**Product**
An automated guided vehicle with a lifting fork tower and a buffer rack of five levels on board. It moves small workpiece carriers between stores and machines, so that machines don't wait for single trips.

**Users and site**
- An integrator fits it to one customer's hall. Station heights and positions differ, so they are set on site.
- Dry indoor hall with ramps of up to 5%. People walk in the aisles.
- Floor codes give position; orders come over the hall's wireless network.
- 60 vehicles a year.

**Carriers (fixed)**
- Base 124 x 92 mm, up to 120 mm high with its load.
- Four tapered feet, 6 mm long. The cross-shaped gap between them is 38 mm wide along the 92 mm side and 26 mm wide along the 124 mm side.
- They stand three in a row, 164 mm apart, with the 92 mm side along the row. The robot reaches in along the row.

**Handling**
- Moves a row of three at once, 35 kg in all.
- Stores five rows on board, 35 kg each.
- Serves stations ahead and on both sides, with carrier bases 650 to 1,500 mm above the floor.
- The farthest carrier's centre stands up to 600 mm beyond the robot's outline.
- Station to any rack level within 40 s.

**Vehicle**
- While travelling at most 1,900 mm long, 1,050 mm wide and 2,200 mm high.
- At most 500 kg empty.
- At least 1 m/s on the level; full rack on every ramp.
- 8 hours on one charge at a mean draw of 245 W.

**Safety and service**
- Driverless truck safety to ISO 3691-4, including hands and feet near moving parts.
- It can be pushed by hand without power.
- Battery and drives can be changed without taking the tower down.

---

## What the brief asks of the machine
The row weighs 35 kg, or 343 N. On the ramp the worst vehicle is 500 kg plus six rows, 710 kg. With 2% rolling resistance it needs 710 × 9.81 × 0.07 = 488 N.

The hard case is geometric. One handler must serve the front, both sides and a rack behind it, and stay inside 1,050 mm of width while it turns.

## Getting a row from the front to the back

| Choice | Taken | Rejected, and why |
|---|---|---|
| Tower | Two columns, 616 mm clear between them | One central mast: it blocks the way to a rack behind |
| Fork | Two moving stages | One stage: 838 stroke plus 200 overlap makes it 1,040 long, and the vehicle over 1,900, as it must still turn clear of the columns |
| Lift | Two toothed belts | 25 mm ball screw, 10 lead: 480 mm/s needs 2,880 rpm, about twice its whirling speed over 1.5 m |
| Table motor | Upright on the turning part | Hung under the platform plate, its 173 mm reach 123 below the bars and raise the lowest pick-up by some 100 |
| Drive wheels | On sprung arms | Fixed wheels hang 11.4 mm clear at the foot of a 5% ramp |

The fork is 742 mm long drawn in. Its corner sweeps hypot(371, 71) = 378 mm, inside the half width of 456. The columns begin 443 behind the table axis, so it turns clear of them.

The nearest rack carrier lies 820 behind the axis, and its holder starts 18 on the other side. That sets the stroke at 838, or 419 per stage.

## Passing a carrier through a shelf
Each holder is an acetal block 36 wide under a stainless bar of 124 x 24. Together they fit the cross between the carrier's feet, with 1 mm to spare on each side. Each shelf has a 60 mm slot for the holder and notches of 152 x 42 for the bars. The fork enters with its bars above the shelf, sinks through the notches and withdraws 12 below.

The middle stage's underside is 86 below the bar tops. At a pitch of 254 this leaves 254 − 12 − 86 = 156 mm over the shelf beneath, for loads of 120.

## Fork
The beam is aluminium. The middle stage is steel, because aluminium of this section would bend three times as far. Size 15 miniature rails guide both stages. At full reach the load's centre is 984 from the axis. The worst beam block then takes 171.5 × (714 + 180) / 180 = 852 N from the payload.

A 20-tooth, module 2 pinion moves the middle stage. A belt round that stage doubles the travel. The top stage needs 150 N, so the pinion must give 300 N. The gearbox gives 13 N·m / 0.02 m = 650 N, and I rate it at 600.

The base under the beam is 12 mm steel. Its front riser presses with 343 × (984 + 319) / 638 = 700 N. At the hub's edge that is 184 N·m on a width of at least 160, so some 48 MPa at most from the payload.

## Table
The motor's 19-tooth pulley walks round a fixed one of 76 teeth. With the 25:1 gearbox that makes 100:1 and 54 N·m rated. Some 70 kg spread over 0.75 m has 3.3 kg·m²; bringing it to 60°/s in 0.5 s takes 7 N·m. The fixed pulley also houses the crossed-roller ring.

## Lift and columns
The belts give 1,350 N at 480 mm/s, which takes 41 of the reducer's 42 N·m. That lifts 138 kg, so platform, table and fork may weigh 102 kg.

With the fork out ahead, the payload's lever to the rails is 1,591 mm: 546 N·m, or 273 per column. With the fork out to one side, the near arm carries 343 × (984 + 297) / 595 = 739 N, and its column takes 739 × 0.607 = 449 N·m. With blocks 180 apart, each then takes 2.5 kN from the payload, little for size 25 with its dynamic rating of some 26 kN. With the load ahead, a 60 x 120 x 4 tube tilts 0.8 mrad over 1,600 mm, which lowers the load 1.3 mm.

Each side arm is 15 mm aluminium, 62 deep where it leaves the platform. With the fork out to one side, the payload gives 739 N × 424 mm / 9,610 mm³ = 33 MPa there.

A mat under the platform and edges under the arms stop the lift on a hand or foot. Near the deck it descends at 100 mm/s, from which it should stop in 4 mm; mat and edges give 7.

## Staying on the floor
Four twin-wheel castors carry the chassis. Each drive wheel's spring gives 460 N, which its lever makes 460 × 365 / 260 = 646 N. With the unit's own weight the wheel presses with about 770 N. At the foot of a 5% ramp the wheel drops 11.4 mm and keeps some 530 N. At a friction of 0.6, two wheels then pull 636 N, or some 565 N in the direction in which traction lightens them, against the 488 needed; the motors give 2 × 43 / 0.075 = 1,147 N. The arms swing some 3° each way; down to the buffer that is 13.2 mm at the wheel.

A tie bolt holds each spring captive. Wound in further from below, it takes the spring's force off the wheel, which then bears only the unit's own weight, some 124 N. Its brake stays on without power, so the two wheels drag with 2 × 124 × 0.6 = 149 N. With 139 N of rolling resistance, the worst vehicle takes some 290 N to push.

## Pieces at 60 a year
No mould, die or stamping tool pays at this volume. Sheet is cut and folded, bar is sawn, and machining is kept mostly for parts with seats, guide faces or teeth.

| Pieces | Material | Process and what it asks |
|---|---|---|
| Frame, top plate, columns, head plate | S235 | Laser, brake, saw, weld; holes drilled in jigs, rail seats milled after welding |
| Skirts, battery tray, cover brackets | DC01 | Laser, brake |
| Covers, deck, shelves | 5052 | Laser; folded where needed, open bends |
| Swing arms, hub carriers, fixed pulley, table hub, fork beam | 6061 | Milled or turned |
| Platform | 6061 | Laser-cut plate on sawn bars, welded; shims take up its width error |
| Middle stage | C45 | Milled, four rail shoulders in one holding |
| Hubs, pins, rack, pinion | C45 | Turned, broached, hobbed; the rack milled |
| Fork side bars | 7075 | Milled |
| Holders; their bars | Acetal; 304 | Milled |
| Buffer rack | 6063 tube | Sawn, welded in a jig |

Gear servos, drives, rails, bearings, belts, wheels, castors, battery, scanners and safety controls are bought.

## Power and signals to the turning fork
Lift motor and switch cables rise in the left column. A power cable, a bus cable and the safety mat's lead run through an energy chain in the right column and along the arm to the platform. The first two go on to a ten-way slip ring in the table's bore. Table and fork motors have built-in drivers, so ten ways are enough.

## Building and servicing it
1. Weld the frame; fit castors, drive units, electrics and looms while it is open.
2. Close it with the top plate and deck; erect the columns on graded shims.
3. Fit platform, head and belts. Run the lift to align the columns, then dowel their feet.
4. Fit table, fork, rack and covers.

A drive unit drops out through the floor plate. The battery lifts out through a deck hatch once the platform is raised; at 26 kg it takes two people. With a flat battery, a hand charger feeds the lift for this. Only the lift motor's brake then holds the platform above the fitter's arms, so two M10 lock screws carry it while the hatch is open. They sit in the side arms, as mat and edges cover every underside. The lift stops at a set height, with the mat some 1,000 above the deck, and the isolator is switched off. Each screw is then wound in from beside the rack until its head seats, and its tip enters a hole in the column.

If they are forgotten there, they stop the lift. Its peak of 3,400 N and 1,350 N of weight, all on one screw, make 4,750 × 8.5 / 53 = 762 MPa, against the 1,080 at which grade 12.9 yields.

## Check against the brief

| Target | Verdict |
|---|---|
| 1,900 x 1,050 x 2,200 mm | Met: 1,683 x 912 x 2,000, fork drawn in and forward |
| 500 kg | To be tested; estimate 405 to 455 |
| Five rows of three, 120 high | Met: 156 over each shelf; half a row puts 171.5 × 85 / 693 = 21 MPa into a shelf's fold, and 5052-H32 yields at 160 |
| 35 kg at full reach | To be tested; the rear castors should keep some 410 N |
| Bases at 650 to 1,500 | Met: some 590 to 1,615 between the lift's limit switches |
| 600 beyond the outline | Met: 692 at the side, its worst place |
| Stations ahead and on both sides | Met: the table turns 90° one way and 180° the other; angles and heights are taught on site |
| Floor codes, wireless orders | To be tested in the hall: camera between the drive wheels, client on the plinth |
| 40 s | To be tested: fork 4 × 4.2, table up to 4.5 for the 270° from one of the sides, lift up to 6 with its creep near the deck, so 27 s plus ramps |
| 1 m/s on the level | Met: 1.2 m/s |
| Full rack on a 5% ramp | To be tested: 565 N of traction against 488, if the floor gives a friction of 0.6; 11.4 mm of wheel drop needed, 13.2 available |
| 8 h | Met: 2,560 Wh × 0.9 / 245 W = 9.4 h when new. The pack must hold 245 × 8 / 0.9 = 2,178 Wh when aged too, so its 50 Ah may fade by 15%; 40 Ah would last only 7.5 h |
| Pushing without power | To be tested: both tie bolts are wound in from below, with 30 mm under the floor plate; if 290 N proves too much, the wheel brakes need hand levers |
| Battery and drive changes | Met: the lock screws carry the platform over the open hatch; for a drive unit the vehicle stands on trestles |
| ISO 3691-4 | Not met yet: hands at the reaching fork and turning table have no guard of their own; a scanner field over all that both sweep, and an arm's length beyond, must be worked out and tested before release. The flank edges, the lock screws and the creep limit are in, and still to be tested |

Weak spots, of which the last needs a change:
- The four corner scanners leave a wedge some 60 mm deep in the middle of each flank. So the nose's safety edge runs on along both flanks to the tail's; at the same thickness the width stays 912. Whether a turning vehicle stops within its give is to be tested, and sets how fast it may turn.
- With the lift up, the rear castors lift at about 1.9 m/s² of braking, so it travels with the lift low. The safety controller enforces this, and allows the wheels only 0.1 m/s until the lift is down. From that speed even a dead stop raises the centre of gravity by 0.5 mm at most, while tipping takes 1.9% of its height.
- Only the controls keep the extended fork off columns and shelves; no hard stop does. This stays open until the safety controller gets a safe signal of the table's angle, and can stop table and fork separately.

design.py (build123d, millimetres) builds the pieces and their assembly, and ends with product, the parts list, where each made piece names the folder of its shop programs. Its other words: bodies: what moves as one, the first standing still; joins: how the copies of a body hold; joints: a tree, each at 0 in the pose drawn; stops: copies that meet at the end of a range; couples: gears, screws, belts and cables; rolls: how it runs on the floor; springs: their two ends; order: each copy with the way it comes from, and how far; show: about six seconds of the product at work; along: threaded on before the wire is fixed; bends: pressed aside as the other moves; carries: the load of its use; yearly: how many are made in a year; spec: the ratings, loads, sizes and flows of such a product; drives: what moves each axis; tools: tool points with their payload; harnesses: wires and cables with their ends, holds and runs, cut to length; tolerances: datums, sizes and fits that matter, by piece. Part 1 of 6:

FILE: design.py
"""AGV with a lifting fork tower: chassis, twin-column lift, rotary table, telescopic fork and a rack of five levels."""
import math

from build123d import *


X, Y, Z = Vector(1, 0, 0), Vector(0, 1, 0), Vector(0, 0, 1)
SIDES = (1, -1)
UP = (Align.CENTER, Align.CENTER, Align.MIN)


def grid(xs, ys):
    return [(x, y) for x in xs for y in ys]


def pair(v, about=0):
    return (about + v, about - v)


def row(first, pitch, count):
    return [first + pitch * k for k in range(count)]


def shifted(points, u, v):
    return [(a + u, b + v) for a, b in points]


def circle(d, count, first=0):
    turns = [math.radians(first + 360 * k / count) for k in range(count)]
    return [(d / 2 * math.cos(a), d / 2 * math.sin(a)) for a in turns]


# Metric screws: pitch, clearance hole (ISO 273), cap head (ISO 4762), counterbore, key size
PITCH = {3: 0.5, 4: 0.7, 5: 0.8, 6: 1, 8: 1.25, 10: 1.5, 12: 1.75}
CLEAR = {3: 3.4, 4: 4.5, 5: 5.5, 6: 6.6, 8: 9, 10: 11}
CAP_HEAD = {3: 5.5, 4: 7, 5: 8.5, 6: 10, 8: 13, 10: 16}
COUNTERBORE = {3: 6.2, 4: 8, 5: 10, 6: 11, 8: 15}
HEX_KEY = {3: 2.5, 4: 3, 5: 4, 6: 5, 8: 6, 10: 8}
SUNK_HEAD = 2.24  # ISO 10642 head, in diameters
PULL_DOWELS = {6: (20, 4, 6), 8: (30, 5, 8)}  # ISO 8735, for blind seats: length, thread and its depth
TIGHT = 0.03  # by which the seat of a pressed dowel or key is undersize

# Chassis; its datum lies on the floor under the drive axle, and the nose points to -y
HALF_W, HALF_L, NOSE_HALF, CORNER_ANGLE, CORNER_R = 446, 681, 183, 24, 60
DECK_Z, DECK_T = 200, 5
SKIRT_T, SKIRT_Z, SEAM_Y = 2, 31, 317
FRONT_SKIRT_Y, REAR_SKIRT_Y, SKIRT_SCREW_Z = (-325, 307), (328,), (58, 158)
TAIL_SCREWS = grid(pair(150), [190])
GRILLE = grid(row(-68, 13.6, 11), row(76, 13.6, 6))
LIGHT_ALONG, LIGHT_Z, LIGHT_L, LIGHT_H, LIGHT_SETBACK = 131, 125, 184, 26, 30
LIGHT_BOARD, LIGHT_HOLES, LIGHT_FEET = (200, 40), grid((-90, 0, 90), [-14]), grid(pair(60), [48])
EDGE_W, EDGE_H = 10, 18
HATCH_W, HATCH_L, HATCH_Y, HATCH_T = 320, 418, -302, 2
HATCH_SCREWS = grid(pair(153), pair(200, HATCH_Y))
DECK_SCREWS = grid(pair(340), [-285]) + grid(pair(278), (449, 560))
DECK_RECESS = [(206, 150), (420, 150), (420, 500), (302, 500), (302, 311), (264, 311), (264, 570), (206, 570)]
BOX_W, BOX_L, BOX_H, BOX_Y = 410, 177, 117, -2.5
PLINTH_L, PLINTH_H, PLINTH_Y = 394, 70, 469
COVER_T = 1.5
RADIO_SIZE, RADIO_Y, RADIO_HOLES = (190, 40, 68), 642, grid(pair(70), [0])
# From inside a closed corner a safety scanner sees 240 degrees, so each corner has one: their fans cross on the safety edges of nose and tail, and 60 off the flanks, so the front edge runs on along these.
# They look through slits over those edges, under the 200 of ISO 3691-4
SCAN_Z, SLIT_H, SLIT_X, SLIT_Y = 56, 12, 24, 336
SLIT_WEB, SLIT_WEB_ALONG = 4, 20  # ties the strip under the slit; the scanner across the nose sees into its shadow
BRACKET_FOOT, BRACKET_HOLE = 22, 20

# Frame
FLOOR_Z, FLOOR_T, FRAME_T, FLANGE, TOP_T = 30, 6, 5, 40, 10
BED_Z, TOP_Z, FRAME_TOP = FLOOR_Z + FLOOR_T, DECK_Z - DECK_T - TOP_T, DECK_Z - DECK_T
SILL_X, SILL_HALF, WALL_HALF = HALF_W - SKIRT_T, 515, 170
BULKHEAD_Y, WALL_Y, FLANGE_HOLE = (-98, 162), 600, 17
SILL_SCREWS, BULKHEAD_SCREWS, WALL_SCREWS = (*pair(210), *pair(350), *pair(490)), (*pair(60), *pair(260)), pair(120)
CASTORS, CASTOR_H, CASTOR_HOLES = grid(pair(315), pair(455)), 110, grid(pair(40), pair(30))
CASTOR_D, CASTOR_W, CASTOR_WEB, CASTOR_TRAIL = 75, 25, 10, 36  # twin wheels roll round the swivel, where one wide wheel would scrub
BRIDGE_HALF, BRIDGE_W, BRIDGE_T = 84, 100, 8
BRIDGE_TOP = CASTOR_H + BRIDGE_T
SCANNER_AT, SCANNER_D, SCANNER_H, SCANNER_R, SCANNER_HOLES, SCANNER_PLUGS = (412, 534), 60, 46, 14, circle(46, 4), circle(26, 2, 135)
CORNERS = {"front left": (-1, -1), "rear right": (1, 1), "front right": (1, -1), "rear left": (-1, 1)}
SCANNER_SHELF_T, SCANNER_SHELF_HOLES = 4, grid([390], pair(20, CASTORS[0][1]))
LOOM_HOLE, LOOM_Z, FRONT_LOOM_X, TRIM_T = (40, 26), 148, 255, 2
BATTERY_SIZE, BATTERY_Y, BATTERY_HOLES, TRAY_T = (288, 392, 158), HATCH_Y, grid(pair(132), pair(184)), 2
SERVICE_HALF, SERVICE_Y = 194, (279, 560)
PANEL_Z, PANEL_T, PANEL_Y, PANEL_SCREWS = 44, 4, 385, grid(pair(212), (225, 545))
SPEAKER_Z, SPEAKER_HOLES = 110, grid(pair(60), pair(28))
TAIL_UNITS, TAIL_UNIT_BACK, TAIL_UNIT_HOLES = {"Isolator": (-110, 95), "Charging contacts": (105, 95), "Service socket": (0, 125)}, 20, grid(pair(38), [0])

# Drive unit; its datum lies on the wheel axis, in the swing arm's inner face
WHEEL_D, WHEEL_W, WHEEL_X, ARM_X, ARM_T = 150, 50, 55, 290, 40
# The pivot lies far ahead and low, so that traction shifts the wheel's load by only a fifth of itself
AXLE_Z, PIVOT_Y, PIVOT_Z, SPRING_Y, TAIL_HALF = WHEEL_D / 2, -260, 55, 105, 10
ARM_RANGE = (-3, 3)  # between the rigid castors the wheel follows the foot and the crest of a 5% ramp
ARM_MID, PIVOT_DROP, ARM_SLOT = ARM_X + ARM_T / 2, AXLE_Z - PIVOT_Z, ARM_T + 5
STRAP_Y, STRAP_T, STRAP_HOLES, ARM_BUFFER = 88, 5, grid(pair(34), [0]), (16, 6)
GEARBOX_HOLES, WHEEL_HOLES = circle(100, 4, 45), circle(62, 6)
LUG_T, BUSH_FLANGE, GUIDE_FLANGE, GUIDE_SPIGOT = 10, 2, 3, 20
# The hub carrier reaches into the dished wheel, so that the outer 6008 bearing lies 7.5 from the tyre's middle
HUB_BEARING_X, HUB_BEARING_W, HUB_CARRIER_T, HUB_CARRIER_FLATS, WHEEL_WEB = (10, 65), 15, 6, 92, 12
WHEEL_SEAT, HUB_SHOULDER = WHEEL_X + WHEEL_W - WHEEL_WEB, HUB_BEARING_X[1] + HUB_BEARING_W
# 460 N as fitted puts 770 N on the wheel: enough for a full rack on a 5% slope, and the rear castors keep 410 N with the rated load at full reach
SPRING_D, SPRING_WIRE, SPRING_COILS, SPRING_FREE = 44, 5, 10, 137
TIE_BOLT_L, TIE_BOLT_PLAY = 120, 19.5  # its head takes the spring's force just after the arm has met the buffer
SPRING_L = TOP_Z - AXLE_Z - TAIL_HALF - 2 * GUIDE_FLANGE

# Mast; a column's datum lies on the frame's top plate, in the mast tube's inner face
HEIGHT, HEAD_H, MAST_HALF, COLUMN_W, COLUMN_FRONT, COLUMN_BACK = 2000, 165, 418, 110, -178, 118
COLUMN_Y, COLUMN_L = (COLUMN_FRONT + COLUMN_BACK) / 2, COLUMN_BACK - COLUMN_FRONT
FOOT_SHIM_T, ARM_SHIM_T, BLOCK_SHIM_T = 1, 1.5, 0.5  # nominal: each shim is picked from graded sheet to the measured gap
COLUMN_X, FOOT_Z, HEAD_Z = MAST_HALF - COLUMN_W + COVER_T, FRAME_TOP + FOOT_SHIM_T, HEIGHT - HEAD_H
COLUMN_H = HEAD_Z - FOOT_Z
END_T, END_W, END_Y = 12, 106, (COLUMN_FRONT + 2, COLUMN_BACK - COVER_T)
TUBE_W, TUBE_L, TUBE_WALL = 60, 120, 4
TUBE_Y, TUBE_FRONT, RAIL_X = END_Y[1] - TUBE_L / 2, END_Y[1] - TUBE_L, TUBE_W / 2
FOOT_BOLTS = [(20, -158), (84, -158), (84, -25), (84, 20), (84, 102)]
FOOT_DOWELS, CAP_BOLTS = [(52, -162), (98, -8)], [(46, -163), (90, -160), (20, -40), (90, -40), (90, 100)]
CABLE_WAY = (85, 62, 32, 44)  # x, y, width and length of the opening in foot and cap
STRIP_T, STRIP_Z, RAIL_L = 10, 17, 1470
RAIL_Y, RAIL_HOLES = TUBE_FRONT - STRIP_T, row(15, 60, 25)  # HGR25 rail
LIFT_BUFFER, LOW_STOP_X, HIGH_STOP_AT, STOP_ROD_D, STOP_ROD_L = (25, 35), 76, (92, -62), 20, 120
BLOCK_H, BLOCK_Z, BLOCK_HOLES = 40, (692, 872), grid(pair(17.5), pair(17.5))  # HGH25CA block
CARRIAGE_T, CARRIAGE_Y, CARRIAGE_Z, CARRIAGE_H = 12, RAIL_Y - BLOCK_H, 782, 252
CARRIAGE_SCREWS, CARRIAGE_DOWELS = (*pair(20), *pair(55), *pair(90), *pair(119)), pair(104.5)
SLOT_Y, SLOT_W, BRUSH_T = CARRIAGE_Y - CARRIAGE_T / 2, 20, 3
LIFT_TEETH, LIFT_PITCH, PULLEY_D, BELT_T, BELT_W, BELT_X = 24, 8, 59.75, 2.2, 30, 46  # HTD 8M
SEAT_T, CLAMP_L, CLAMP_PLATE_HOLES = 12, 8 * LIFT_PITCH, grid(pair(20), pair(20))  # a plate for each end of the belt
CLAMP_HOLES = [h for z in pair(CLAMP_L / 2) for h in shifted(CLAMP_PLATE_HOLES, 0, z)]
LIFT_Y = CARRIAGE_Y - CARRIAGE_T - SEAT_T - BELT_T - PULLEY_D / 2
IDLER_Z, CHEEK_T, CHEEK_GAP = 58, 10, 40
COVER_POST, COVER_POST_Y, MAGNET_Z = (8, 30), -158, row(150, 670, 3)
HEAD_T, SHAFT_H, SHAFT_D, PILLOW_X, PILLOW_T = 8, 45, 25, 312, 20
PULLEY_W, PILLOW_FOOT, PILLOW_HOLES, REDUCER_HOLES = 36, 18, pair(47), grid(pair(32), pair(32))
SHAFT_HALF = COLUMN_X + BELT_X + PULLEY_W / 2 + 0.5  # the end washers seat on the shaft, and leave the bearings free
CHAIN_X, CHAIN_R, CHAIN_W, CHAIN_H, CHAIN_Z = 85, 63, 30, 18, (850, 620, 1050)  # moving end, bend, fixed end
CHAIN_Y = CARRIAGE_Y + 2.5 + CHAIN_H / 2 + CHAIN_R
CHAIN_BACK, CHAIN_GAP, CHAIN_STRIP_T, RISER_TIES = CHAIN_Y + CHAIN_R + CHAIN_H / 2, 1.5, 3, row(290, 140, 7)
COVER_SCREWS, INNER_SCREWS = row(260, 300, 6), (-160, -90, -30, 90)
ESTOP_X, ESTOP_Z, LIMIT_X, LIMIT_Y, LIMIT_Z, LIMIT_LUG_T = 76, 1300, 93, TUBE_FRONT + 6, (274, 1608), 8  # lowest and highest
CREEP_Z = 800  # the lift slows from here, and comes down at 100 mm/s before its guards are within the 500 of ISO 13854 of the deck
BUTTON_Z = (1110, 1050)  # reset, and release of the wheels' brakes
LIFT_RANGE = (-413, 760)

# Platform and rotary table; the table's datum is its axis
PLATFORM_HALF, PLATFORM_Y, PLATFORM_Z, PLATFORM_T, BAR_H = 290, (-790, -197), 709, 6, 50
SIDE_BAR, CROSS_BAR, UNDER_T, BAR_Z = 22, 20, 2, PLATFORM_Z - PLATFORM_T - BAR_H
ARM_OUTLINE = [(-457, 645, 14), (62, 645, 14), (62, 938, 3), (-132, 938, 3), (-132, 815, 45), (-165, 785, 20), (-205, 707, 4), (-457, 707, 3)]
SIDE_ARM_T, ARM_BOLTS, ARM_DOWELS = 15, (-410, -365, -320, -275, -232), (-438, -254)
# With the lift 577 up, the lock screw in each side arm is wound into the mast tube, and carries the platform over the open hatch. It is reached between two rack ties
LOCK_Y, LOCK_Z, LOCK_L, LOCK_OUT = 40, 1359, 30, 16
CROSSING_Z, CROSSING_TIES, CROSSING_SCREWS = 954, (38, 12), grid((30, 62), [CARRIAGE_H / 2 - 7])  # the cable's way out of the column
TABLE_Y, RIB_Y, TABLE_PLATE, TABLE_T = -621, 110, (350, 338), 10
TABLE_SCREWS = grid((-150, -90, 90, 150), pair(RIB_Y))
UNDER_SCREWS, BAR_CABLE_X, BUSH_HOLE = grid(pair(279), (-770, -490, -215)), (0, 235), 22
# A safety mat under the whole platform and a safety edge under each side arm give 7, and the creeping lift stops in 4
GUARD_SIZE, GUARD_PLUG, GUARD_LINK_X, ARM_EDGE_L = (578, 591, 12), (190, 130), 240, 515
ARM_EDGE_Y = (ARM_OUTLINE[0][0] + ARM_OUTLINE[1][0]) / 2
SUN_Z, SUN_H, SUN_SEAT, SUN_TEETH, PLANET_TEETH, GROOVE_R = PLATFORM_Z + TABLE_T, 33, 12, 76, 19, 2.6  # HTD 8M
SUN_D, SUN_FLANGE_D, SUN_TEETH_Z, PLANET_D, SUN_SCREWS = 192.2, 198, 16, 47, circle(148, 10, 18)
GROOVE_DEPTH, GROOVE_FLARE, GROOVE_ROOT_R, GROOVE_TIP_R = 3.6, 7, 2.65, 1  # ISO 13050 H8M groove
RING_H, OUTER_HOLES, INNER_HOLES = 22, circle(148, 10), circle(97, 10)  # RU124 crossed-roller ring
TABLE_BELT_Z, TABLE_BELT_W = 736, 15
MOTOR_X, HOUSING_W, HOUSING_H, SMALL_GEAR_HOLES = 255.7, 65, 180, circle(52, 4, 45)
TABLE_GEAR_HOLES, MOTOR_SLIDE = circle(70, 4, 45), (-6, 1.5)  # the screws stand clear of the pulley; in to fit the belt, out to tension it
HOUSING_SCREWS = grid([MOTOR_X - 44], pair(22))
SLIP_D, SLIP_HOLES = 78, circle(68, 4, 45)
HOME_AT, HOME_LIFT = OUTER_HOLES[0], 4
WINDOW_X, WINDOW_SIZE, WINDOW_SCREWS = 102, (38, 90), grid([0], pair(38))

# Fork, measured from the table's axis with both stages drawn in
BASE_Z, BASE_T, BASE_HALF = 758, 12, (80, 358)
BASE_TOP = BASE_Z + BASE_T
RISER_Y, RISER_SIZE, RISER_BOLTS, BEAM_BOLTS = 319, (156, 54, 32), grid(pair(66), [0]), grid(pair(11), [12])
FORK_HALF, BEAM_HALF, BEAM_Z, BEAM_H, GROOVE_Z, GROOVE_HALF = 371, 21.5, 802, 94, 876, 12
MINI_H, MINI_HOLES, MINI_RAIL_W, MINI_RAIL_HALF, SHOULDER = 16, grid(pair(10), pair(12.5)), 15, 360, 1.5  # MGN15C block
INNER_RAIL_Z, OUTER_RAIL_Z = 878, 889.5
INNER_RAIL_HOLES, OUTER_RAIL_HOLES = row(-320, 40, 17), row(-340, 40, 18)
BEAM_BLOCKS, TOP_BLOCKS, BLOCK_GRIP = {1: (-333, -130), -1: (-270, -90)}, (88, 218), 6
MIDDLE_Z, MIDDLE_H, MIDDLE_WALL, MIDDLE_WEB = 870, 33, 8, 6
MIDDLE_IN = BEAM_HALF + BLOCK_SHIM_T + MINI_H
MIDDLE_OUT = MIDDLE_IN + MIDDLE_WALL
FORK_TOP, PAN_T, PAN_HALF, PAN_L, PAN_BAR_T = 910, 4, 71, 462, 8
PAN_BAR_X, PAN_SCREWS = MIDDLE_OUT + MINI_H + BLOCK_SHIM_T, (-355, -240, -125, -40, 20, 60, 86)
FORK_IDLER_Y, FORK_IDLER_Z, FORK_IDLER_D, FORK_BELT_T, FORK_BELT_W = 350, 892.5, 22, 1.5, 9  # HTD 3M
FORK_PITCH, FORK_IDLER_TEETH, TOOTH_GROOVE = 3, 24, (10.6, 2, FORK_BELT_T + 1.2)
UPPER_CLAMP_Y, UPPER_CLAMP_HOLES, UPPER_CLAMP_TEETH = (129, 105), grid(pair(8), [0]), row(-7.5, FORK_PITCH, 6)
ANCHOR_L, ANCHOR_SCREWS = 21, grid(pair(PAN_BAR_X + PAN_BAR_T / 2), [0])
LOWER_CLAMP_Y, LOWER_CLAMP_ROWS, LOWER_CLAMP_TEETH = -299, pair(9), row(-12, FORK_PITCH, 9)
LOWER_CLAMP_HOLES, YOKE_HOLES = grid(pair(8), LOWER_CLAMP_ROWS), grid(pair(8), pair(12))
BACKING_T, BACKING_SCREWS = 4, grid(pair(7.5), [0])
MODULE, PINION_TEETH, PINION_Y, PINION_Z, RACK_W, RACK_H, RACK_TEETH = 2, 20, -100, 836, 10, 16, 76
RACK_X, RACK_Y, RACK_SCREWS = -(MIDDLE_IN + MIDDLE_WALL / 2), -130.1, row(40, 80, 6)
MOUNT_X, MOUNT_T, MOUNT_FEET = -67, 12, pair(44)
JUNCTION_AT, JUNCTION_BOARD, JUNCTION_HOLES, JUNCTION_SCREWS = (-54, 225), (46, 110), grid(pair(18), pair(50)), pair(35)
JUNCTION_COVER_T, JUNCTION_HALF, JUNCTION_TOP = 2.5, 60, BASE_TOP + 78
HOLDER_Y, HOLDER_SIZE, WING_SIZE = row(-310, 164, 3), (36, 118, 45), (124, 24, 8)
HOLDER_SCREWS, HOLDER_DOWELS, WING_SCREWS = grid([0], pair(45)), [(10, 30), (-10, -30)], grid(pair(9), pair(5.5))
FITTING_Y, FITTING_L, FITTING_Z, FITTING_SCREWS = (-89, 101), 86, 859.5, grid(pair(24), [-33])
FITTING_SENSORS = grid((35, 45), [32])  # the front switch lies under the middle stage's flag, the rear one under the top stage's
FLAG_Y, OUT_FLAG, BAR_TAIL_H = FITTING_Y[1] + FITTING_SENSORS[1][1], (364, 875), 34
# On the far side, under the top stage's level: with the fork drawn in, three sensors measure up to the carriers' bases, and a camera looks along the fork
SENSOR_X, SENSOR_Y, SENSOR_KNEE, SENSOR_LEAN, SENSOR_SLOPE, SENSOR_T = -112, (-290, -160), 866, 30, 42, 2.5
SENSOR_FEET, LOAD_SENSOR_Y = grid([-64], (-270, -180)), [y + off for y, off in zip(HOLDER_Y, (30, -30, -30))]
LOAD_SENSOR, LOAD_SENSOR_HOLES = (20, 12, 30), grid([0], (-7, -25))
DEPTH_CAMERA, DEPTH_CAMERA_AT, DEPTH_CAMERA_HOLES = (30, 30, 34), (-275, 843), grid([0], pair(10))
FORK_OUT, FORK_TRAVEL = 83, 419
FORK_IN, FORK_END, OVERRUN = -FORK_OUT, FORK_TRAVEL - FORK_OUT, 5  # the pads lie so far beyond the working stroke
FORK_RANGE = (FORK_IN - OVERRUN, FORK_END + OVERRUN)

# Rack
RACK_TOP, POST, POST_WALL, POST_X, POST_Y = 1660, 30, 3, 130, (143, 642)
LEVELS, TIES = row(596, 254, 5), row(724, 254, 4)
UPRIGHT_SIZE, UPRIGHT_WALL, UPRIGHT_X, UPRIGHT_Y, TIE_Y = (75, 40), 4, 151, 108, 103
CAP_T, POST_FOOT_T, POST_FOOT_HOLES, POST_SCREWS = 3, 6, grid(pair(10), [45]), (450, 1000, 1550)
POST_WASHER_T = 1.6
SHELF_T, SHELF_IN, SHELF_Y, NOTCH_X, NOTCH_L = 3, 30, (112, 622), 76, 42
NOTCH_Y = [TABLE_Y + 2 * FORK_TRAVEL - y for y in HOLDER_Y]
SHELF_SCREWS, SHELF_SCREW_Z = (*pair(70), *pair(200)), 7.5
# A carrier's base is 124 x 92. Four tapered feet, 6 long, straddle the cross of holder and bar on the fork, and hang in the slot of a shelf
PAD_SIZE, PAD_X, PAD_OFF, PAD_LEAD = (18, 22, 10), 64, 58, 5
RAIL_MID = sum(POST_Y) / 2

# Electrical units: size, and place on their plates
EAR, EAR_T = 12, 3
DRIVE_SIZE, DRIVES_AT, LIFT_DRIVE_AT = (104, 100, 45), grid(pair(128), [325]), (-337, 300)
CONTACTOR_SIZE, CONTACTOR_AT = (60, 56, 62), (-150, 470)
FUSE_SIZE, FUSE_AT = (70, 26, 24), (-40, 530)
DISTRIBUTOR_SIZE, DISTRIBUTOR_AT = (110, 56, 34), (-38, 450)
CONVERTER_SIZE, CONVERTER_AT = (90, 70, 34), (0, 325)
LACING_Y, LACING_H, LACING_HALF, LACING_W, LACING_T = 394, 92, 196, 12, 3
LACING_Z, RAILS_X = PANEL_Z + PANEL_T + LACING_H, (-180, 180, 40, 100)
IO_BOARD, IO_AT, IO_HOLES, STANDOFF_H = (170, 120), (118, 470), grid((-72, 0, 72), pair(55)), 8
COMPUTER_SIZE, COMPUTER_AT = (110, 120, 45), (132, -15)
SAFETY_SIZE, SAFETY_AT = (90, 120, 66), (-132, -15)
CAMERA_SIZE = (50, 50, 80)
# Inductive switches: thread (pitch 1), nut across flats, and length behind and ahead of the nut's face
SWITCHES = {"Limit switch": (8, 12, 12, 62), "Creep switch": (12, 17, 12, 62), "Proximity switch": (8, 12, 22, 11.5), "Fork safety switch": (12, 17, 28, 11.5),
            "Home switch": (8, 12, 22, BASE_T + 0.4)}

# Sockets of the units: plug, middle of the mouth, way out, and width and height of the collar
SOCKETS = {
    "Battery": {"main": ("SB50", (-77, 90, 130), -X, (40, 20)), "charge": ("XT90", (-77, 40, 130), -X, (24, 14)), "bus": ("Micro-Fit 2x1", (107, 135, 130), X, (11, 8)),
                "wake": ("JST XH 2", (-77, 18, 130), -X, (11, 8))},
    "Servo drive": {"motor": ("Mega-Fit 2x3", (0, -53, 14), -Y, (24, 16)), "encoder": ("Micro-Fit 2x4", (0, -53, 36), -Y, (18, 10)), "supply": ("XT60", (-24, 39, 48), Z, (20, 12)),
                    "control": ("Micro-Fit 2x5", (24, -39, 48), Z, (20, 10)), "next": ("Micro-Fit 2x5", (-24, -39, 48), Z, (20, 10)), "monitor": ("Micro-Fit 2x2", (32, -53, 36), -Y, (12, 10))},
    "Converter": {"in": ("XT30", (-25, 24, 37), Z, (14, 8)), "out": ("Mini-Fit 2", (25, 24, 37), Z, (12, 12))},
    "Contactor": {"coils": ("Micro-Fit 2x3", (0, -18, 65), Z, (14, 10))},
    "Distributor": {"precharge": ("Micro-Fit 2x1", (46, 14, 37), Z, (11, 8)),
                    **{name: (plug, (x, -17, 37), Z, (18, 11))
                       for name, plug, x in zip(("lift", "left", "converter", "right", "platform"), ("XT60", "XT60", "XT30", "XT60", "Mini-Fit 2"), row(-42, 21, 5))}},
    "Vehicle computer": {"bus": ("Micro-Fit 2x2", (-58, 50, 24), -X, (12, 10)),
                         **{name: ("RJ45", (-58, y, 24), -X, (16, 14)) for name, y in zip(("front", "camera", "radio", "rear"), row(-30, 20, 4))}},
    "Safety controller": {"io": ("Micro-Fit 2x10", (48, 39, 24), X, (35, 10)), "speed": ("Micro-Fit 2x6", (48, 39, 54), X, (23, 10)),
                          "front": ("Micro-Fit 2x7", (48, -30, 24), X, (26, 10)), "rear": ("Micro-Fit 2x7", (48, 4, 24), X, (26, 10))},
    "Laser scanner": {name: (plug, (*at, 7), Z, (16, 16)) for name, plug, at in zip(("io", "net"), ("M12 8", "M12 4"), SCANNER_PLUGS)},
    "Floor camera": {"net": ("RJ45", (0, -14, 83), Z, (16, 14))},
}

# The nets on the boards' connectors, from pin 1 on, grouped by the unit that they go to
CAN, SAFE, SLOW, DRAWN_IN, LOADED = ["CAN_H", "CAN_L"], ["SAFE1", "SAFE2"], ["LIFT_SLOW1", "LIFT_SLOW2"], ["FORK_IN1", "FORK_IN2"], ["LOAD1", "LOAD2", "LOAD3"]
BUS, DRIVE_BUS = ["+24V", "GND", *CAN], ["+24V_DRIVE", "GND", *CAN, *SAFE, "LIFT_LOW", "LIFT_HIGH", "RELEASE"]
TABLE_BUS = ["+48V", "GND", "+24V_AUX", "GND", *CAN, *SAFE]
RING_WAYS = TABLE_BUS + DRAWN_IN  # on both sides of the slip ring
IO_PINS = {
    "J1": {"converter": ["+24V_IN", "GND"]},
    "J2": {"right": ["+24V", "GREEN_R", "RED_R"], "left": ["+24V", "GREEN_L", "RED_L"], "speaker": ["+24V", "VOICE"], "edge": ["EDGE_F", "GND"], "battery": CAN},
    "J3": {"computer": BUS, "safety": BUS + ["STOP_A1", "STOP_A3", "STOP_B1", "STOP_B3", "EDGE_F", "EDGE_R", "MAT", "RESET", "RELEASE", "K_OPEN", *SLOW, *DRAWN_IN, *SAFE]},
    "J4": {"right": DRIVE_BUS, "contactor": [*SAFE, "GND", "+24V", "K_OPEN"], "precharge": ["+24V", "PRECHARGE"]},
    "J5": {"edge": ["EDGE_R", "GND"]},
    "J6": {"stop": ["STOP_A1", "STOP_A2", "STOP_B1", "STOP_B2"], **{key: ["+24V_AUX", "GND", "LIFT_" + key.upper()] for key in ("low", "high")},
           "slow": ["+24V_AUX", "GND", *SLOW], "reset": ["+24V_AUX", "RESET"], "release": ["+24V_AUX", "RELEASE"]},
    "J7": {"stop": ["STOP_A2", "STOP_A3", "STOP_B2", "STOP_B3"], "ring": RING_WAYS[2:], "mat": ["MAT", "GND"]},
}
IO_PLUGS = {"J1": (-72, -36), "J6": (-47, -40), "J3": (-9, -40), "J4": (28, -40), "J2": (58, -40), "J7": (66, 12), "J5": (20, 42)}
LIGHT_PINS, LIGHT_PLUG = ["+24V", "GREEN", "RED"], (0, 11)
JUNCTION_PLUGS = {"J1": (0, -32), "J2": (0, -16), "J3": (0, 0), "J4": (0, 16)}
JUNCTION_PINS = {
    "J1": {"ring": RING_WAYS},
    "J2": {"table": TABLE_BUS + ["HOME"], "home": ["+24V_AUX", "GND", "HOME"]},
    "J3": {"fork": TABLE_BUS + ["FORK_OUT", *LOADED], "out": ["+24V_AUX", "GND", "FORK_OUT"], "in": ["+24V_AUX", "GND", *DRAWN_IN]},
    "J4": {"camera": ["+24V_AUX", "GND", *CAN], **{net.lower(): ["+24V_AUX", "GND", net] for net in LOADED}},
}


# ---------------------------------------------------------------- features

HOLES = []  # hole table of the piece last built, for the drilling programs


def outline(points):
    """A face with these corners; a third number rounds its corner."""
    ends, edges = [], []
    for k, p in enumerate(points):
        a, b, c = (Vector(*q[:2]) for q in (points[k - 1], p, points[(k + 1) % len(points)]))
        u, v = (a - b).normalized(), (c - b).normalized()
        half, r = math.acos(max(-1, u.dot(v))) / 2, p[2] if len(p) > 2 else 0
        ends.append((b + u * r / math.tan(half), b + v * r / math.tan(half)))
        if r:
            edges.append(Edge.make_three_point_arc(ends[-1][0], b + (u + v).normalized() * (r / math.sin(half) - r), ends[-1][1]))
    edges += [Edge.make_line(ends[k - 1][1], end[0]) for k, end in enumerate(ends) if (end[0] - ends[k - 1][1]).length > 1e-6]
    face = Face(Wire.combine(edges)[0])
    return face if face.normal_at().Z > 0 else -face


def rect(w, h, r=0, at=(0, 0)):
    return outline([(at[0] + i * w / 2, at[1] + j * h / 2, r) for i, j in ((-1, -1), (1, -1), (1, 1), (-1, 1))])


def disc(d, at=(0, 0)):
    return Face(Wire.make_circle(d / 2, Plane((*at, 0))))


def folded(points, t, r):
    """Section of a bent sheet: one face runs through the points, and the metal lies to their left."""
    near, far = [], []
    for k, p in enumerate(points):
        a, b, c = (Vector(*points[i]) for i in (max(k - 1, 0), k, min(k + 1, len(points) - 1)))
        u, v = (b - a if k else c - b).normalized(), (c - b if k < len(points) - 1 else b - a).normalized()
        q, turn = b + Z.cross(u + v) * t / (1 + u.dot(v)), round(u.cross(v).Z, 6)
        near.append((*p, turn and (r + t if turn > 0 else r)))
        far.append((q.X, q.Y, turn and (r if turn > 0 else r + t)))
    return outline(near + far[::-1])


def two_wheels(r1, r2, apart):
    """What a belt encloses round two wheels, the second further along x."""
    s = (r1 - r2) / apart
    c = math.sqrt(1 - s * s)
    a, b, d, e = (r1 * s, -r1 * c), (apart + r2 * s, -r2 * c), (apart + r2 * s, r2 * c), (r1 * s, r1 * c)
    return Face(Wire([Edge.make_line(a, b), Edge.make_three_point_arc(b, (apart + r2, 0), d), Edge.make_line(d, e), Edge.make_three_point_arc(e, (-r1, 0), a)]))


def toothed(d, teeth):
    """Section of a pulley with HTD 8M grooves."""
    with BuildSketch() as section:
        Circle(d / 2)
        with PolarLocations(d / 2 + 1, teeth):
            SlotCenterToCenter(4, 2 * GROOVE_R, mode=Mode.SUBTRACT)
    return section.sketch


def along_x(face, x0, x1, mode=Mode.ADD):
    """Extrudes a face drawn in (y, z)."""
    extrude(Plane.YZ.offset(x0) * face, x1 - x0, dir=X, mode=mode)


def along_y(face, y0, y1, mode=Mode.ADD):
    """Extrudes a face drawn in (x, z)."""
    extrude(Plane.XZ.offset(-y0) * face, y1 - y0, dir=Y, mode=mode)


def along_z(face, z0, z1, mode=Mode.ADD):
    extrude(Plane.XY.offset(z0) * face, z1 - z0, dir=Z, mode=mode)


def turned(profile, mode=Mode.ADD):
    """Revolves (diameter, z) corners about z."""
    revolve(Plane.XZ * outline([(d / 2, *rest) for d, *rest in profile]), Axis.Z, mode=mode)


CUT = Mode.SUBTRACT


def at_x(x, points):
    return [Vector(x, y, z) for y, z in points]


def at_y(y, points):
    return [Vector(x, y, z) for x, z in points]


def at_z(z, points):
    return [Vector(x, y, z) for x, y in points]


def drill(points, way, d, depth, blind=False, sink=0, counterbore=None, thread=0, pitch=0, ream=False):
    """Holes from the points along way. A blind one ends in the drill's point, a blind thread in three pitches of core hole."""
    core = round(d - pitch + 0.001, 1) if thread else d
    full = depth + (3 * pitch if blind else 0)
    wall = [(d, 0)]
    if sink:
        wall = [(sink, 0), (d, (sink - d) / 2)]
    if counterbore:
        wall = [(counterbore[0], 0), counterbore, (d, counterbore[1])]
    wall += [(d, depth)] + ([(core, depth), (core, full)] if thread and blind else [])
    with BuildPart(mode=Mode.PRIVATE) as tool:
        turned([(0, 0), *wall, (0, full + (0.3 * core if blind else 0))])
    add([Plane(p, z_dir=way) * tool.part for p in points], mode=CUT)
    HOLES.extend(dict(at=p, way=way, d=d, core=core, depth=depth, full=full, blind=blind, sink=sink, counterbore=counterbore, thread=thread, pitch=pitch, ream=ream) for p in points)


def tap(points, way, m, depth, blind=False, pitch=0):
    drill(points, way, m, depth, blind, thread=m, pitch=pitch or PITCH[m])


def clear(points, way, m, depth):
    drill(points, way, CLEAR[m], depth)


def countersink(points, way, m, depth):
    drill(points, way, CLEAR[m], depth, sink=SUNK_HEAD * m + 0.04)


def counterbore(points, way, m, depth, deep):
    drill(points, way, CLEAR[m], depth, counterbore=(COUNTERBORE[m], deep))


def ream(points, way, d, depth):
    drill(points, way, d, depth, ream=True)


def keyed(d, key, over):
    """Section of a bore with its keyway (DIN 6885), or of a shaft with its key, toward +x."""
    return (disc(d) + rect(d / 2 + over, key, at=((d / 2 + over) / 2, 0))).face()


def splines(d, w):
    """Corners of six straight splines, w wide and d over their tips."""
    one = [Vector(d / 3, -w / 2), Vector(d / 2, -w / 2), Vector(d / 2, w / 2), Vector(d / 3, w / 2)]
    return [tuple(corner.rotate(Axis.Z, 60 * k))[:2] for k in range(6) for corner in one]


def tube(w, h, wall, r, at=(0, 0)):
    return (rect(w, h, r, at) - rect(w - 2 * wall, h - 2 * wall, max(r - wall, 0), at)).face()


def pan(w, length, h, t=COVER_T):
    """A cover with four sides folded down to z = 0; the long sides close the corners."""
    along_y(folded([(w / 2, 0), (w / 2, h), (-w / 2, h), (-w / 2, 0)], t, t), 2 * t - length / 2, length / 2 - 2 * t)
    along_x(folded([(length / 2, 0), (length / 2, h), (-length / 2, h), (-length / 2, 0)], t, t), 2 * t - w / 2, w / 2 - 2 * t)
    for s in SIDES:
        along_z(rect(w, t, at=(0, s * (length - t) / 2)), 0, h - 2 * t)
        along_z(rect(t, length - 2 * t - 1.2, at=(s * (w - t) / 2, 0)), 0, h - 2 * t)


def mirrored(right):
    """The left-hand piece to a right-hand one."""
    with BuildPart() as p:
        mirror(right, Plane.YZ)
    for hole in HOLES:
        hole.update({k: Vector(-hole[k].X, hole[k].Y, hole[k].Z) for k in ("at", "way")})
    return p.part


def end_corners(inset, end):
    """The four corners of nose (end = -1) or tail, counter-clockwise, so far inside the skin."""
    slope = math.tan(math.radians(CORNER_ANGLE))
    x, y, nose = HALF_W - inset, HALF_L - inset, NOSE_HALF - inset * math.tan(math.radians(CORNER_ANGLE / 2))
    return [(end * a, end * b) for a, b in ((x, y - (x - nose) * slope), (nose, y), (-nose, y), (-x, y - (x - nose) * slope))]


def plan(inset):
    return outline([(*p, CORNER_R - inset) for end in SIDES for p in end_corners(inset, end)])


def end_band(inset, t, end, to_y):
    """A band of thickness t round nose or tail, whose legs run to to_y."""
    corners = end_corners(inset, end)
    return folded([(corners[0][0], to_y), *corners, (corners[-1][0], to_y)], t, CORNER_R - inset - t)


def light_place(side):
    """The middle of a light bar, brought down to the floor: x along the skin, y into the chassis."""
    return Pos(side * NOSE_HALF, -HALF_L) * Rot(0, 0, side * CORNER_ANGLE) * Pos(side * LIGHT_ALONG, 0)


def facing(at, z, x=None):
    """A place whose z points this way."""
    return Plane(Vector(at), x_dir=x or (Y if abs(z.X) > 0.99 else X - z * z.X), z_dir=z).location


def seen(place, points):
    return [(place * Pos(p)).position for p in points]


def ear_holes(size, at=(0, 0)):
    """The holes in the two mounting ears of an electrical unit."""
    return shifted(grid(pair((size[0] + EAR) / 2), pair(size[1] / 2 - 12) if size[1] > 60 else [0]), *at)


def both_columns(points):
    return [(s * (COLUMN_X + x), y) for s in SIDES for x, y in points]


TOP_SCREWS = grid(pair(SILL_X - FLANGE_HOLE), SILL_SCREWS) + grid(BULKHEAD_SCREWS, [y + FLANGE_HOLE for y in BULKHEAD_Y]) + grid(WALL_SCREWS, pair(WALL_Y - FLANGE_HOLE))
POST_BOLTS = [(s * POST_X + x, y0 + way * y) for s in SIDES for y0, way in zip(POST_Y, SIDES) for x, y in POST_FOOT_HOLES]
# Cover brackets: x, the y of the wall's inner face, and the way from there into the cover
BOX_BRACKETS = [(x, BOX_Y + BOX_L / 2 - COVER_T, -1) for x in pair(90)]
PLINTH_BRACKETS = [(0, PLINTH_Y - PLINTH_L / 2 + COVER_T, 1), *((x, PLINTH_Y + PLINTH_L / 2 - COVER_T, -1) for x in pair(176))]
BRACKET_BOLTS = [(x, y + way * BRACKET_FOOT) for x, y, way in BOX_BRACKETS + PLINTH_BRACKETS]
DECK_UNIT_HOLES = ear_holes(COMPUTER_SIZE, COMPUTER_AT) + ear_holes(SAFETY_SIZE, SAFETY_AT)


def battery_opening(t):
    """Under the hatch."""
    along_z(rect(BATTERY_SIZE[0] + 8, BATTERY_SIZE[1] + 8, 6, (0, BATTERY_Y)), 0, t, CUT)


# ---------------------------------------------------------------- chassis

def make_floor_plate():
    outer, inner = pair(ARM_SLOT / 2, ARM_MID)
    nose, tail = PIVOT_Y - 24, SPRING_Y + 29
    well = [(40, -54), (inner, -54), (inner, nose), (outer, nose), (outer, -78), (405, -78), (405, 78), (outer, 78), (outer, tail), (inner, tail), (inner, 54), (40, 54)]
    with BuildPart() as p:
        along_z(plan(SKIRT_T + 0.5), 0, FLOOR_T)  # at nose and tail it backs the safety edges
        for s in SIDES:
            along_z(rect(2 * FRAME_T, 2 * SILL_HALF + 1, at=(s * SILL_X, 0)), 0, FLOOR_T, CUT)
            along_z(outline([(s * x, y, 4) for x, y in well]), 0, FLOOR_T, CUT)  # a whole drive unit goes in and out through here
            along_z(disc(80, (s * 220, PIVOT_Y - 45)), 0, FLOOR_T, CUT)  # hand hole to its pin's circlip
        for at in CASTORS:
            along_z(disc(2 * BRIDGE_HALF - 6, at), 0, FLOOR_T, CUT)
        along_z(disc(40), 0, FLOOR_T, CUT)  # the floor-code camera looks through here
        tap(at_z(FLOOR_T, shifted(BATTERY_HOLES, 0, BATTERY_Y)), -Z, 6, FLOOR_T)
        tap(at_z(FLOOR_T, PANEL_SCREWS), -Z, 5, FLOOR_T)
        tap(at_z(FLOOR_T, [(y, x) for x, y in ear_holes(CAMERA_SIZE)] + ear_holes(DRIVE_SIZE, LIFT_DRIVE_AT)), -Z, 4, FLOOR_T)
        countersink(at_z(0, [h for x in pair(ARM_MID) for h in shifted(STRAP_HOLES, x, STRAP_Y)]), Z, 5, FLOOR_T)
    return p.part


def frame_wall(half, z0, screws):
    """A wall along x with its outer face at y = 0, and a tapped flange toward +y under the top plate."""
    along_x(folded([(FLANGE, TOP_Z), (0, TOP_Z), (0, z0)], FRAME_T, FRAME_T), -half, half)
    tap(at_z(TOP_Z, grid(screws, [FLANGE_HOLE])), -Z, 5, FRAME_T)


def make_sill():
    with BuildPart() as p:
        frame_wall(SILL_HALF, FLOOR_Z, SILL_SCREWS)
        for x in (0, 235):  # hand holes to the wheel bolts, and the way out for the lift's servo drive
            along_y(rect(120, 90, 12, (x, 86)), 0, FRAME_T, CUT)
        along_y(disc(26, (PIVOT_Y, PIVOT_Z)), 0, FRAME_T, CUT)  # the pivot pin is drawn through here
        for x in pair(SILL_HALF):
            along_y(rect(2 * (SILL_HALF - SLIT_Y), SLIT_H, 3, (x, SCAN_Z)), 0, FRAME_T, CUT)
        tap(at_y(0, grid(FRONT_SKIRT_Y + REAR_SKIRT_Y, SKIRT_SCREW_Z)), Y, 5, FRAME_T)
    return p.part


def make_left_sill():
    return mirrored(make_sill())


def bulkhead(rails, looms):
    frame_wall(SILL_X - FRAME_T, BED_Z, BULKHEAD_SCREWS)
    for s in SIDES:
        along_y(rect(2 * FLANGE + 4, 36, at=(s * SILL_X, TOP_Z)), 0, FLANGE, CUT)  # clears the sill's flange
        along_y(rect(210, 78, 8, (s * 125, 87)), 0, FRAME_T, CUT)
    for x in looms:
        along_y(rect(*LOOM_HOLE, 8, (x, LOOM_Z)), 0, FRAME_T, CUT)
    for x in rails:  # the cable rails pass here
        along_y(rect(36, 26, 6, (x, LACING_Z + 13)), 0, FRAME_T, CUT)


def make_front_bulkhead():
    with BuildPart() as p:
        bulkhead(RAILS_X[:2], pair(FRONT_LOOM_X))
        for x in pair(ARM_MID):  # the swing arms pass here
            along_y(rect(ARM_SLOT, 140, 4, (x, BED_Z)), 0, FRAME_T, CUT)
    return p.part


def make_bulkhead():
    with BuildPart() as p:
        bulkhead(RAILS_X, pair(COLUMN_X + CABLE_WAY[0]))
        for x in pair(365):
            along_y(rect(100, 78, 8, (x, 87)), 0, FRAME_T, CUT)
    return p.part


def make_nose_wall():
    with BuildPart() as p:
        frame_wall(WALL_HALF, BED_Z, WALL_SCREWS)
        along_y(disc(40, (0, SPEAKER_Z)), 0, FRAME_T, CUT)
        tap(at_y(0, shifted(SPEAKER_HOLES, 0, SPEAKER_Z)), Y, 4, FRAME_T)
    return p.part


def make_tail_wall():
    with BuildPart() as p:
        frame_wall(WALL_HALF, BED_Z, WALL_SCREWS)
        for x, z in TAIL_UNITS.values():
            along_y(rect(60, 44, 6, (-x, z)), 0, FRAME_T, CUT)
            tap(at_y(0, shifted(TAIL_UNIT_HOLES, -x, z)), Y, 4, FRAME_T)
    return p.part


def make_castor_bridge():
    """Its legs stand clear of the scanner's fan, and a tab ties it to the sill."""
    y, t, reach = BRIDGE_HALF, BRIDGE_T, SILL_X - FRAME_T - CASTORS[0][0]
    with BuildPart() as p:
        along_x(folded([(-y, BED_Z), (-y, CASTOR_H), (y, CASTOR_H), (y, BED_Z)], t, 12), -BRIDGE_W / 2, BRIDGE_W / 2)
        along_z(rect(reach, 72, at=(reach / 2, 0)), CASTOR_H, BRIDGE_TOP)
        tap(at_z(BRIDGE_TOP, CASTOR_HOLES), -Z, 8, t)
        tap(at_z(BRIDGE_TOP, shifted(SCANNER_SHELF_HOLES, -CASTORS[0][0], -CASTORS[0][1])), -Z, 5, t)
    return p.part


def make_pivot_lug():
    back, foot = BULKHEAD_Y[0] - PIVOT_Y, BED_Z - PIVOT_Z
    with BuildPart() as p:
        along_x(outline([(-22, foot), (back, foot), (back, 36), (-22, 20, 16)]), 0, LUG_T)
        ream([Vector(LUG_T, 0, 0)], -X, 16.2, LUG_T)
    return p.part


def make_top_plate():
    with BuildPart() as p:
        along_z(plan(SKIRT_T + 1), 0, TOP_T)
        along_z(rect(2 * WALL_HALF, 4, at=(0, HALF_L - SKIRT_T - 2)), 0, TOP_T)  # the rear skirt seats here
        battery_opening(TOP_T)
        for s in SIDES:
            along_z(rect(*CABLE_WAY[2:], 8, (s * (COLUMN_X + CABLE_WAY[0]), CABLE_WAY[1])), 0, TOP_T, CUT)
            along_z(rect(220, 230, 20, (s * 287, -422)), 0, TOP_T, CUT)
        for w, y0, y1 in ((520, -68, 140), (2 * SERVICE_HALF, 215, SERVICE_Y[1])):
            along_z(rect(w, y1 - y0, 10, (0, (y0 + y1) / 2)), 0, TOP_T, CUT)
        countersink(at_z(TOP_T, TOP_SCREWS), -Z, 5, TOP_T)
        tap(at_z(TOP_T, both_columns(FOOT_BOLTS)), -Z, 10, TOP_T)
        ream(at_z(TOP_T, both_columns(FOOT_DOWELS)), -Z, 8 - TIGHT, TOP_T)
        tap(at_z(TOP_T, POST_BOLTS), -Z, 6, TOP_T)
        drill(at_z(TOP_T, grid(pair(ARM_MID), [SPRING_Y])), -Z, GUIDE_SPIGOT + 0.5, TOP_T)
        tap(at_z(TOP_T, DECK_SCREWS) + [q for s in SIDES for q in seen(light_place(s), at_z(TOP_T, LIGHT_FEET))], -Z, 5, TOP_T)
        drill(at_z(TOP_T, BRACKET_BOLTS[-2:]), -Z, 10, TOP_T)  # room for the screws' tips
        tap(at_y(HALF_L - SKIRT_T, shifted(TAIL_SCREWS, 0, -TOP_Z)), -Y, 5, 12, blind=True)
    return p.part


def make_deck():
    y0, y1 = SERVICE_Y
    service = [(20, y0 + 31, 6), (20, y0, 6), (SERVICE_HALF, y0, 4), (SERVICE_HALF, y1, 10)]  # under the plinth, with a tongue for its bracket
    with BuildPart() as p:
        along_z(plan(SKIRT_T + 0.4), 0, DECK_T)
        battery_opening(DECK_T)
        along_z(outline(service + [(-x, y, r) for x, y, r in service[::-1]]), 0, DECK_T, CUT)
        along_z(rect(56, 55, 2, (0, -644.5)), 0, DECK_T, CUT)
        for s in SIDES:
            along_z(rect(COLUMN_W + 1.5, COLUMN_L + 1, at=(s * (MAST_HALF - COLUMN_W / 2 + 0.35), COLUMN_Y)), 0, DECK_T, CUT)
            along_z(outline([(s * x, y, 2) for x, y in DECK_RECESS]), 0, DECK_T, CUT)
        along_z(rect(120, 136, 10, (0, 8)), 0, DECK_T, CUT)  # cable way under the deck box
        clear(at_z(DECK_T, DECK_SCREWS), -Z, 5, DECK_T)
        tap(at_z(DECK_T, BRACKET_BOLTS), -Z, 5, DECK_T)
        clear(at_z(DECK_T, POST_BOLTS), -Z, 6, DECK_T)
        tap(at_z(DECK_T, DECK_UNIT_HOLES), -Z, 4, DECK_T)
        tap(at_z(DECK_T, HATCH_SCREWS), -Z, 3, DECK_T)
    return p.part


def make_hatch():
    with BuildPart() as p:
        along_z(rect(HATCH_W, HATCH_L, 3), 0, HATCH_T)
        drill(at_z(HATCH_T, shifted(HATCH_SCREWS, 0, -HATCH_Y)), -Z, 3.8, HATCH_T)
    return p.part

def skirt(end, to_y, screws):
    along_z(end_band(0, SKIRT_T, end, to_y), SKIRT_Z, DECK_Z)
    for s in SIDES:
        slit = rect(2 * (HALF_W - SLIT_X), 2 * (HALF_L - SLIT_Y), at=(s * HALF_W, end * HALF_L))  # for a scanner
        web = Rot(0, 0, 90 + end * 90) * light_place(-end * s) * rect(SLIT_WEB, 10, at=(end * s * (LIGHT_ALONG - SLIT_WEB_ALONG), 0))
        along_z(slit - web, SCAN_Z - SLIT_H / 2, SCAN_Z + SLIT_H / 2, CUT)
        drill(at_x(s * HALF_W, grid(screws, SKIRT_SCREW_Z)), -s * X, 6.5, SKIRT_T)


def make_front_skirt():
    with BuildPart() as p:
        skirt(-1, SEAM_Y - 0.4, FRONT_SKIRT_Y)
        drill(at_y(-HALF_L, GRILLE), Y, 5, SKIRT_T)
        for s in SIDES:
            extrude(light_place(s) * (Plane.XZ * rect(LIGHT_L + 0.6, LIGHT_H + 0.6, 5.3, (0, LIGHT_Z))), SKIRT_T, both=True, mode=CUT)
        drill([Vector(0, -HALF_L, SKIRT_Z + 12)], Y, 9, SKIRT_T)  # for the safety edge's lead
    return p.part


def make_rear_skirt():
    with BuildPart() as p:
        skirt(1, SEAM_Y + 0.4, REAR_SKIRT_Y)
        for piece, at in TAIL_UNITS.items():
            along_y(disc(44, at) if piece == "Isolator" else rect(60, 40, 4, at), HALF_L - SKIRT_T, HALF_L, CUT)
        drill(at_y(HALF_L, TAIL_SCREWS), -Y, 6.5, SKIRT_T)
        drill([Vector(0, HALF_L, SKIRT_Z + 12)], -Y, 9, SKIRT_T)
    return p.part


def make_light_lens():
    with BuildPart() as p:
        along_z(rect(LIGHT_L + 16, LIGHT_H + 16, 3), -3, 0)
        along_z(rect(LIGHT_L, LIGHT_H, 5), 0, SKIRT_T + 1)
    return p.part


def make_light_bracket():
    """It hangs from the top plate, over the scanner's fan."""
    t = 2
    with BuildPart() as p:
        along_x(folded([(LIGHT_SETBACK + 28, TOP_Z), (LIGHT_SETBACK, TOP_Z), (LIGHT_SETBACK, LIGHT_Z - 22)], t, t), -98, 98)
        along_y(rect(40, 30, 6, (LIGHT_PLUG[0], LIGHT_Z + LIGHT_PLUG[1])), LIGHT_SETBACK, LIGHT_SETBACK + t, CUT)
        clear(at_z(TOP_Z, LIGHT_FEET), -Z, 5, t)
        drill(at_y(LIGHT_SETBACK, shifted(LIGHT_HOLES, 0, LIGHT_Z)), Y, 4.2, t)  # for self-clinching standoffs
    return p.part


def make_scanner_shelf():
    """It lies on a castor bridge's tab, either way up, and the scanner hangs under its end."""
    t, r = SCANNER_SHELF_T, SCANNER_D / 2
    with BuildPart() as p:
        along_z(outline([(-32, -111, 4), (18, -111, 4), (18, -28, 10), (r, -12, 10), (r, r, r), (-32, r, 20)]), -t / 2, t / 2)
        clear(at_z(t / 2, shifted(SCANNER_SHELF_HOLES, -SCANNER_AT[0], -SCANNER_AT[1])), -Z, 5, t)
        clear(at_z(t / 2, SCANNER_HOLES), -Z, 4, t)
        drill(at_z(t / 2, SCANNER_PLUGS), -Z, 18, t)
    return p.part


def make_battery_tray():
    half = BATTERY_SIZE[1] / 2 + 5
    with BuildPart() as p:
        along_x(folded([(-half, 25), (-half, 0), (half, 0), (half, 25)], TRAY_T, TRAY_T), -BATTERY_SIZE[0] / 2, BATTERY_SIZE[0] / 2)
        clear(at_z(TRAY_T, BATTERY_HOLES), -Z, 6, TRAY_T)
    return p.part


LACING_SCREWS = pair(LACING_HALF + 15)
PANEL_UNITS = [*((DRIVE_SIZE, at) for at in DRIVES_AT), (CONVERTER_SIZE, CONVERTER_AT), (CONTACTOR_SIZE, CONTACTOR_AT), (FUSE_SIZE, FUSE_AT), (DISTRIBUTOR_SIZE, DISTRIBUTOR_AT)]


def make_electrical_plate():
    with BuildPart() as p:
        along_z(rect(444, 340, 5), 0, PANEL_T)
        clear(at_z(PANEL_T, shifted(PANEL_SCREWS, 0, -PANEL_Y)), -Z, 5, PANEL_T)
        tap(at_z(PANEL_T, shifted([h for unit in PANEL_UNITS for h in ear_holes(*unit)] + grid(LACING_SCREWS, [LACING_Y]), 0, -PANEL_Y)), -Z, 4, PANEL_T)
        tap(at_z(PANEL_T, shifted(IO_HOLES, IO_AT[0], IO_AT[1] - PANEL_Y)), -Z, 3, PANEL_T)
    return p.part


def make_lacing_bar():
    """The looms are tied to this where they leave the electrical plate."""
    half = [(LACING_HALF + 24, LACING_T), (LACING_HALF, LACING_T), (LACING_HALF, LACING_H)]
    with BuildPart() as p:
        along_y(folded(half + [(-x, z) for x, z in half[::-1]], LACING_T, LACING_T), -LACING_W / 2, LACING_W / 2)
        clear(at_z(LACING_T, grid(LACING_SCREWS, [0])), -Z, 4, LACING_T)
        tap(at_z(LACING_H, grid(RAILS_X, [0])), -Z, 3, LACING_T)
    return p.part


def make_cable_rail(length=540):
    """Carries a loom from the lacing bar through the bulkheads, clear of the drive units."""
    with BuildPart() as p:
        along_z(rect(LACING_W, length, 3, (0, 6 - length / 2)), 0, LACING_T)
        clear([LACING_T * Z], -Z, 3, LACING_T)
    return p.part


def make_short_cable_rail():
    return make_cable_rail(290)


def make_cover_bracket():
    t = 3
    with BuildPart() as p:
        along_x(folded([(0, 30), (0, 0), (32, 0)], t, t), -12, 12)
        drill([Vector(0, BRACKET_FOOT, t)], -Z, 6.5, t)
        tap([Vector(0, 0, BRACKET_HOLE)], Y, 3, t)
    return p.part


def bracket_holes(brackets, y0):
    for x, y, way in brackets:
        drill([Vector(x, y - y0, BRACKET_HOLE)], -way * Y, 4.2, COVER_T)


def make_deck_box():
    with BuildPart() as p:
        pan(BOX_W, BOX_L, BOX_H)
        bracket_holes(BOX_BRACKETS, BOX_Y)
    return p.part


def make_plinth():
    with BuildPart() as p:
        pan(BOX_W, PLINTH_L, PLINTH_H)
        for s in SIDES:  # open to the rear, so that it comes off past the posts
            along_z(rect(POST + 2, 2 * POST + 2, at=(s * POST_X, POST_Y[1] - PLINTH_Y + POST / 2)), 0, PLINTH_H, CUT)
        bracket_holes(PLINTH_BRACKETS, PLINTH_Y)
        clear(at_z(PLINTH_H, shifted(RADIO_HOLES, 0, RADIO_Y - PLINTH_Y)), -Z, 4, COVER_T)
        drill([Vector(0, RADIO_Y - PLINTH_Y, PLINTH_H)], -Z, 22, COVER_T)
    return p.part


# ---------------------------------------------------------------- drive unit

def make_swing_arm():
    h, nose, tail = 46, 19, SPRING_Y + 24
    rear = [(tail, TAIL_HALF, 3), (h, TAIL_HALF, 10), (h, h, 10)]
    front = [(-h, h, 10), (-h, nose, 10), (PIVOT_Y - nose, nose - PIVOT_DROP, 17), (PIVOT_Y - nose, -nose - PIVOT_DROP, 17), (-h, -h, 10)]
    with BuildPart() as p:
        along_x(outline(rear + front + [(y, -z, r) for y, z, r in rear[::-1]]), 0, ARM_T)
        along_x(disc(60), 0, ARM_T, CUT)  # the gearbox's pilot
        along_x(disc(67.98), HUB_BEARING_X[0], ARM_T, CUT)  # seat of the inner 6008 bearing, and of the hub carrier's spigot
        ream([Vector(ARM_T, PIVOT_Y, -PIVOT_DROP)], -X, 20, ARM_T)
        clear(at_x(ARM_T, GEARBOX_HOLES), -X, 6, ARM_T)
        drill([Vector(ARM_T / 2, SPRING_Y, TAIL_HALF)], -Z, 11, 2 * TAIL_HALF, counterbore=(GUIDE_SPIGOT, 14))  # takes the spring's seat, and swings clear of the tie bolt
        chamfer([e for e in p.edges().filter_by(GeomType.CIRCLE).group_by(Axis.X)[-1] if e.is_closed and e.radius >= 10], 0.4)
    return p.part


def make_left_swing_arm():
    return mirrored(make_swing_arm())


def make_buffer_strap():
    """It spans the floor's well under the arm's tail, and comes off before the drive unit does; it carries only that unit's weight."""
    with BuildPart() as p:
        along_z(rect(86, 18, 4), 0, STRAP_T)  # the tie bolt's head hangs just behind it
        tap(at_z(STRAP_T, STRAP_HOLES), -Z, 5, STRAP_T)
        tap([STRAP_T * Z], -Z, 6, STRAP_T)
    return p.part


HUB_GAP = (HUB_BEARING_X[0] + HUB_BEARING_W, HUB_BEARING_X[1])  # between the two bearings
HUB_END_PLAY = 0.15
HUB_CARRIER_PROFILE = [(67, HUB_GAP[0] + HUB_END_PLAY), (67.96, HUB_GAP[0] + 1), (67.96, ARM_T), (114, ARM_T), (114, ARM_T + HUB_CARRIER_T), (84, ARM_T + HUB_CARRIER_T), (84, HUB_SHOULDER), (82, HUB_SHOULDER + 1)]
HUB_CARRIER_BORE = [(69, HUB_SHOULDER + 1), (67.98, HUB_SHOULDER + 0.5), (67.98, HUB_GAP[1] - 0.3), (61, HUB_GAP[1] - 0.3), (61, HUB_GAP[0] + HUB_END_PLAY)]
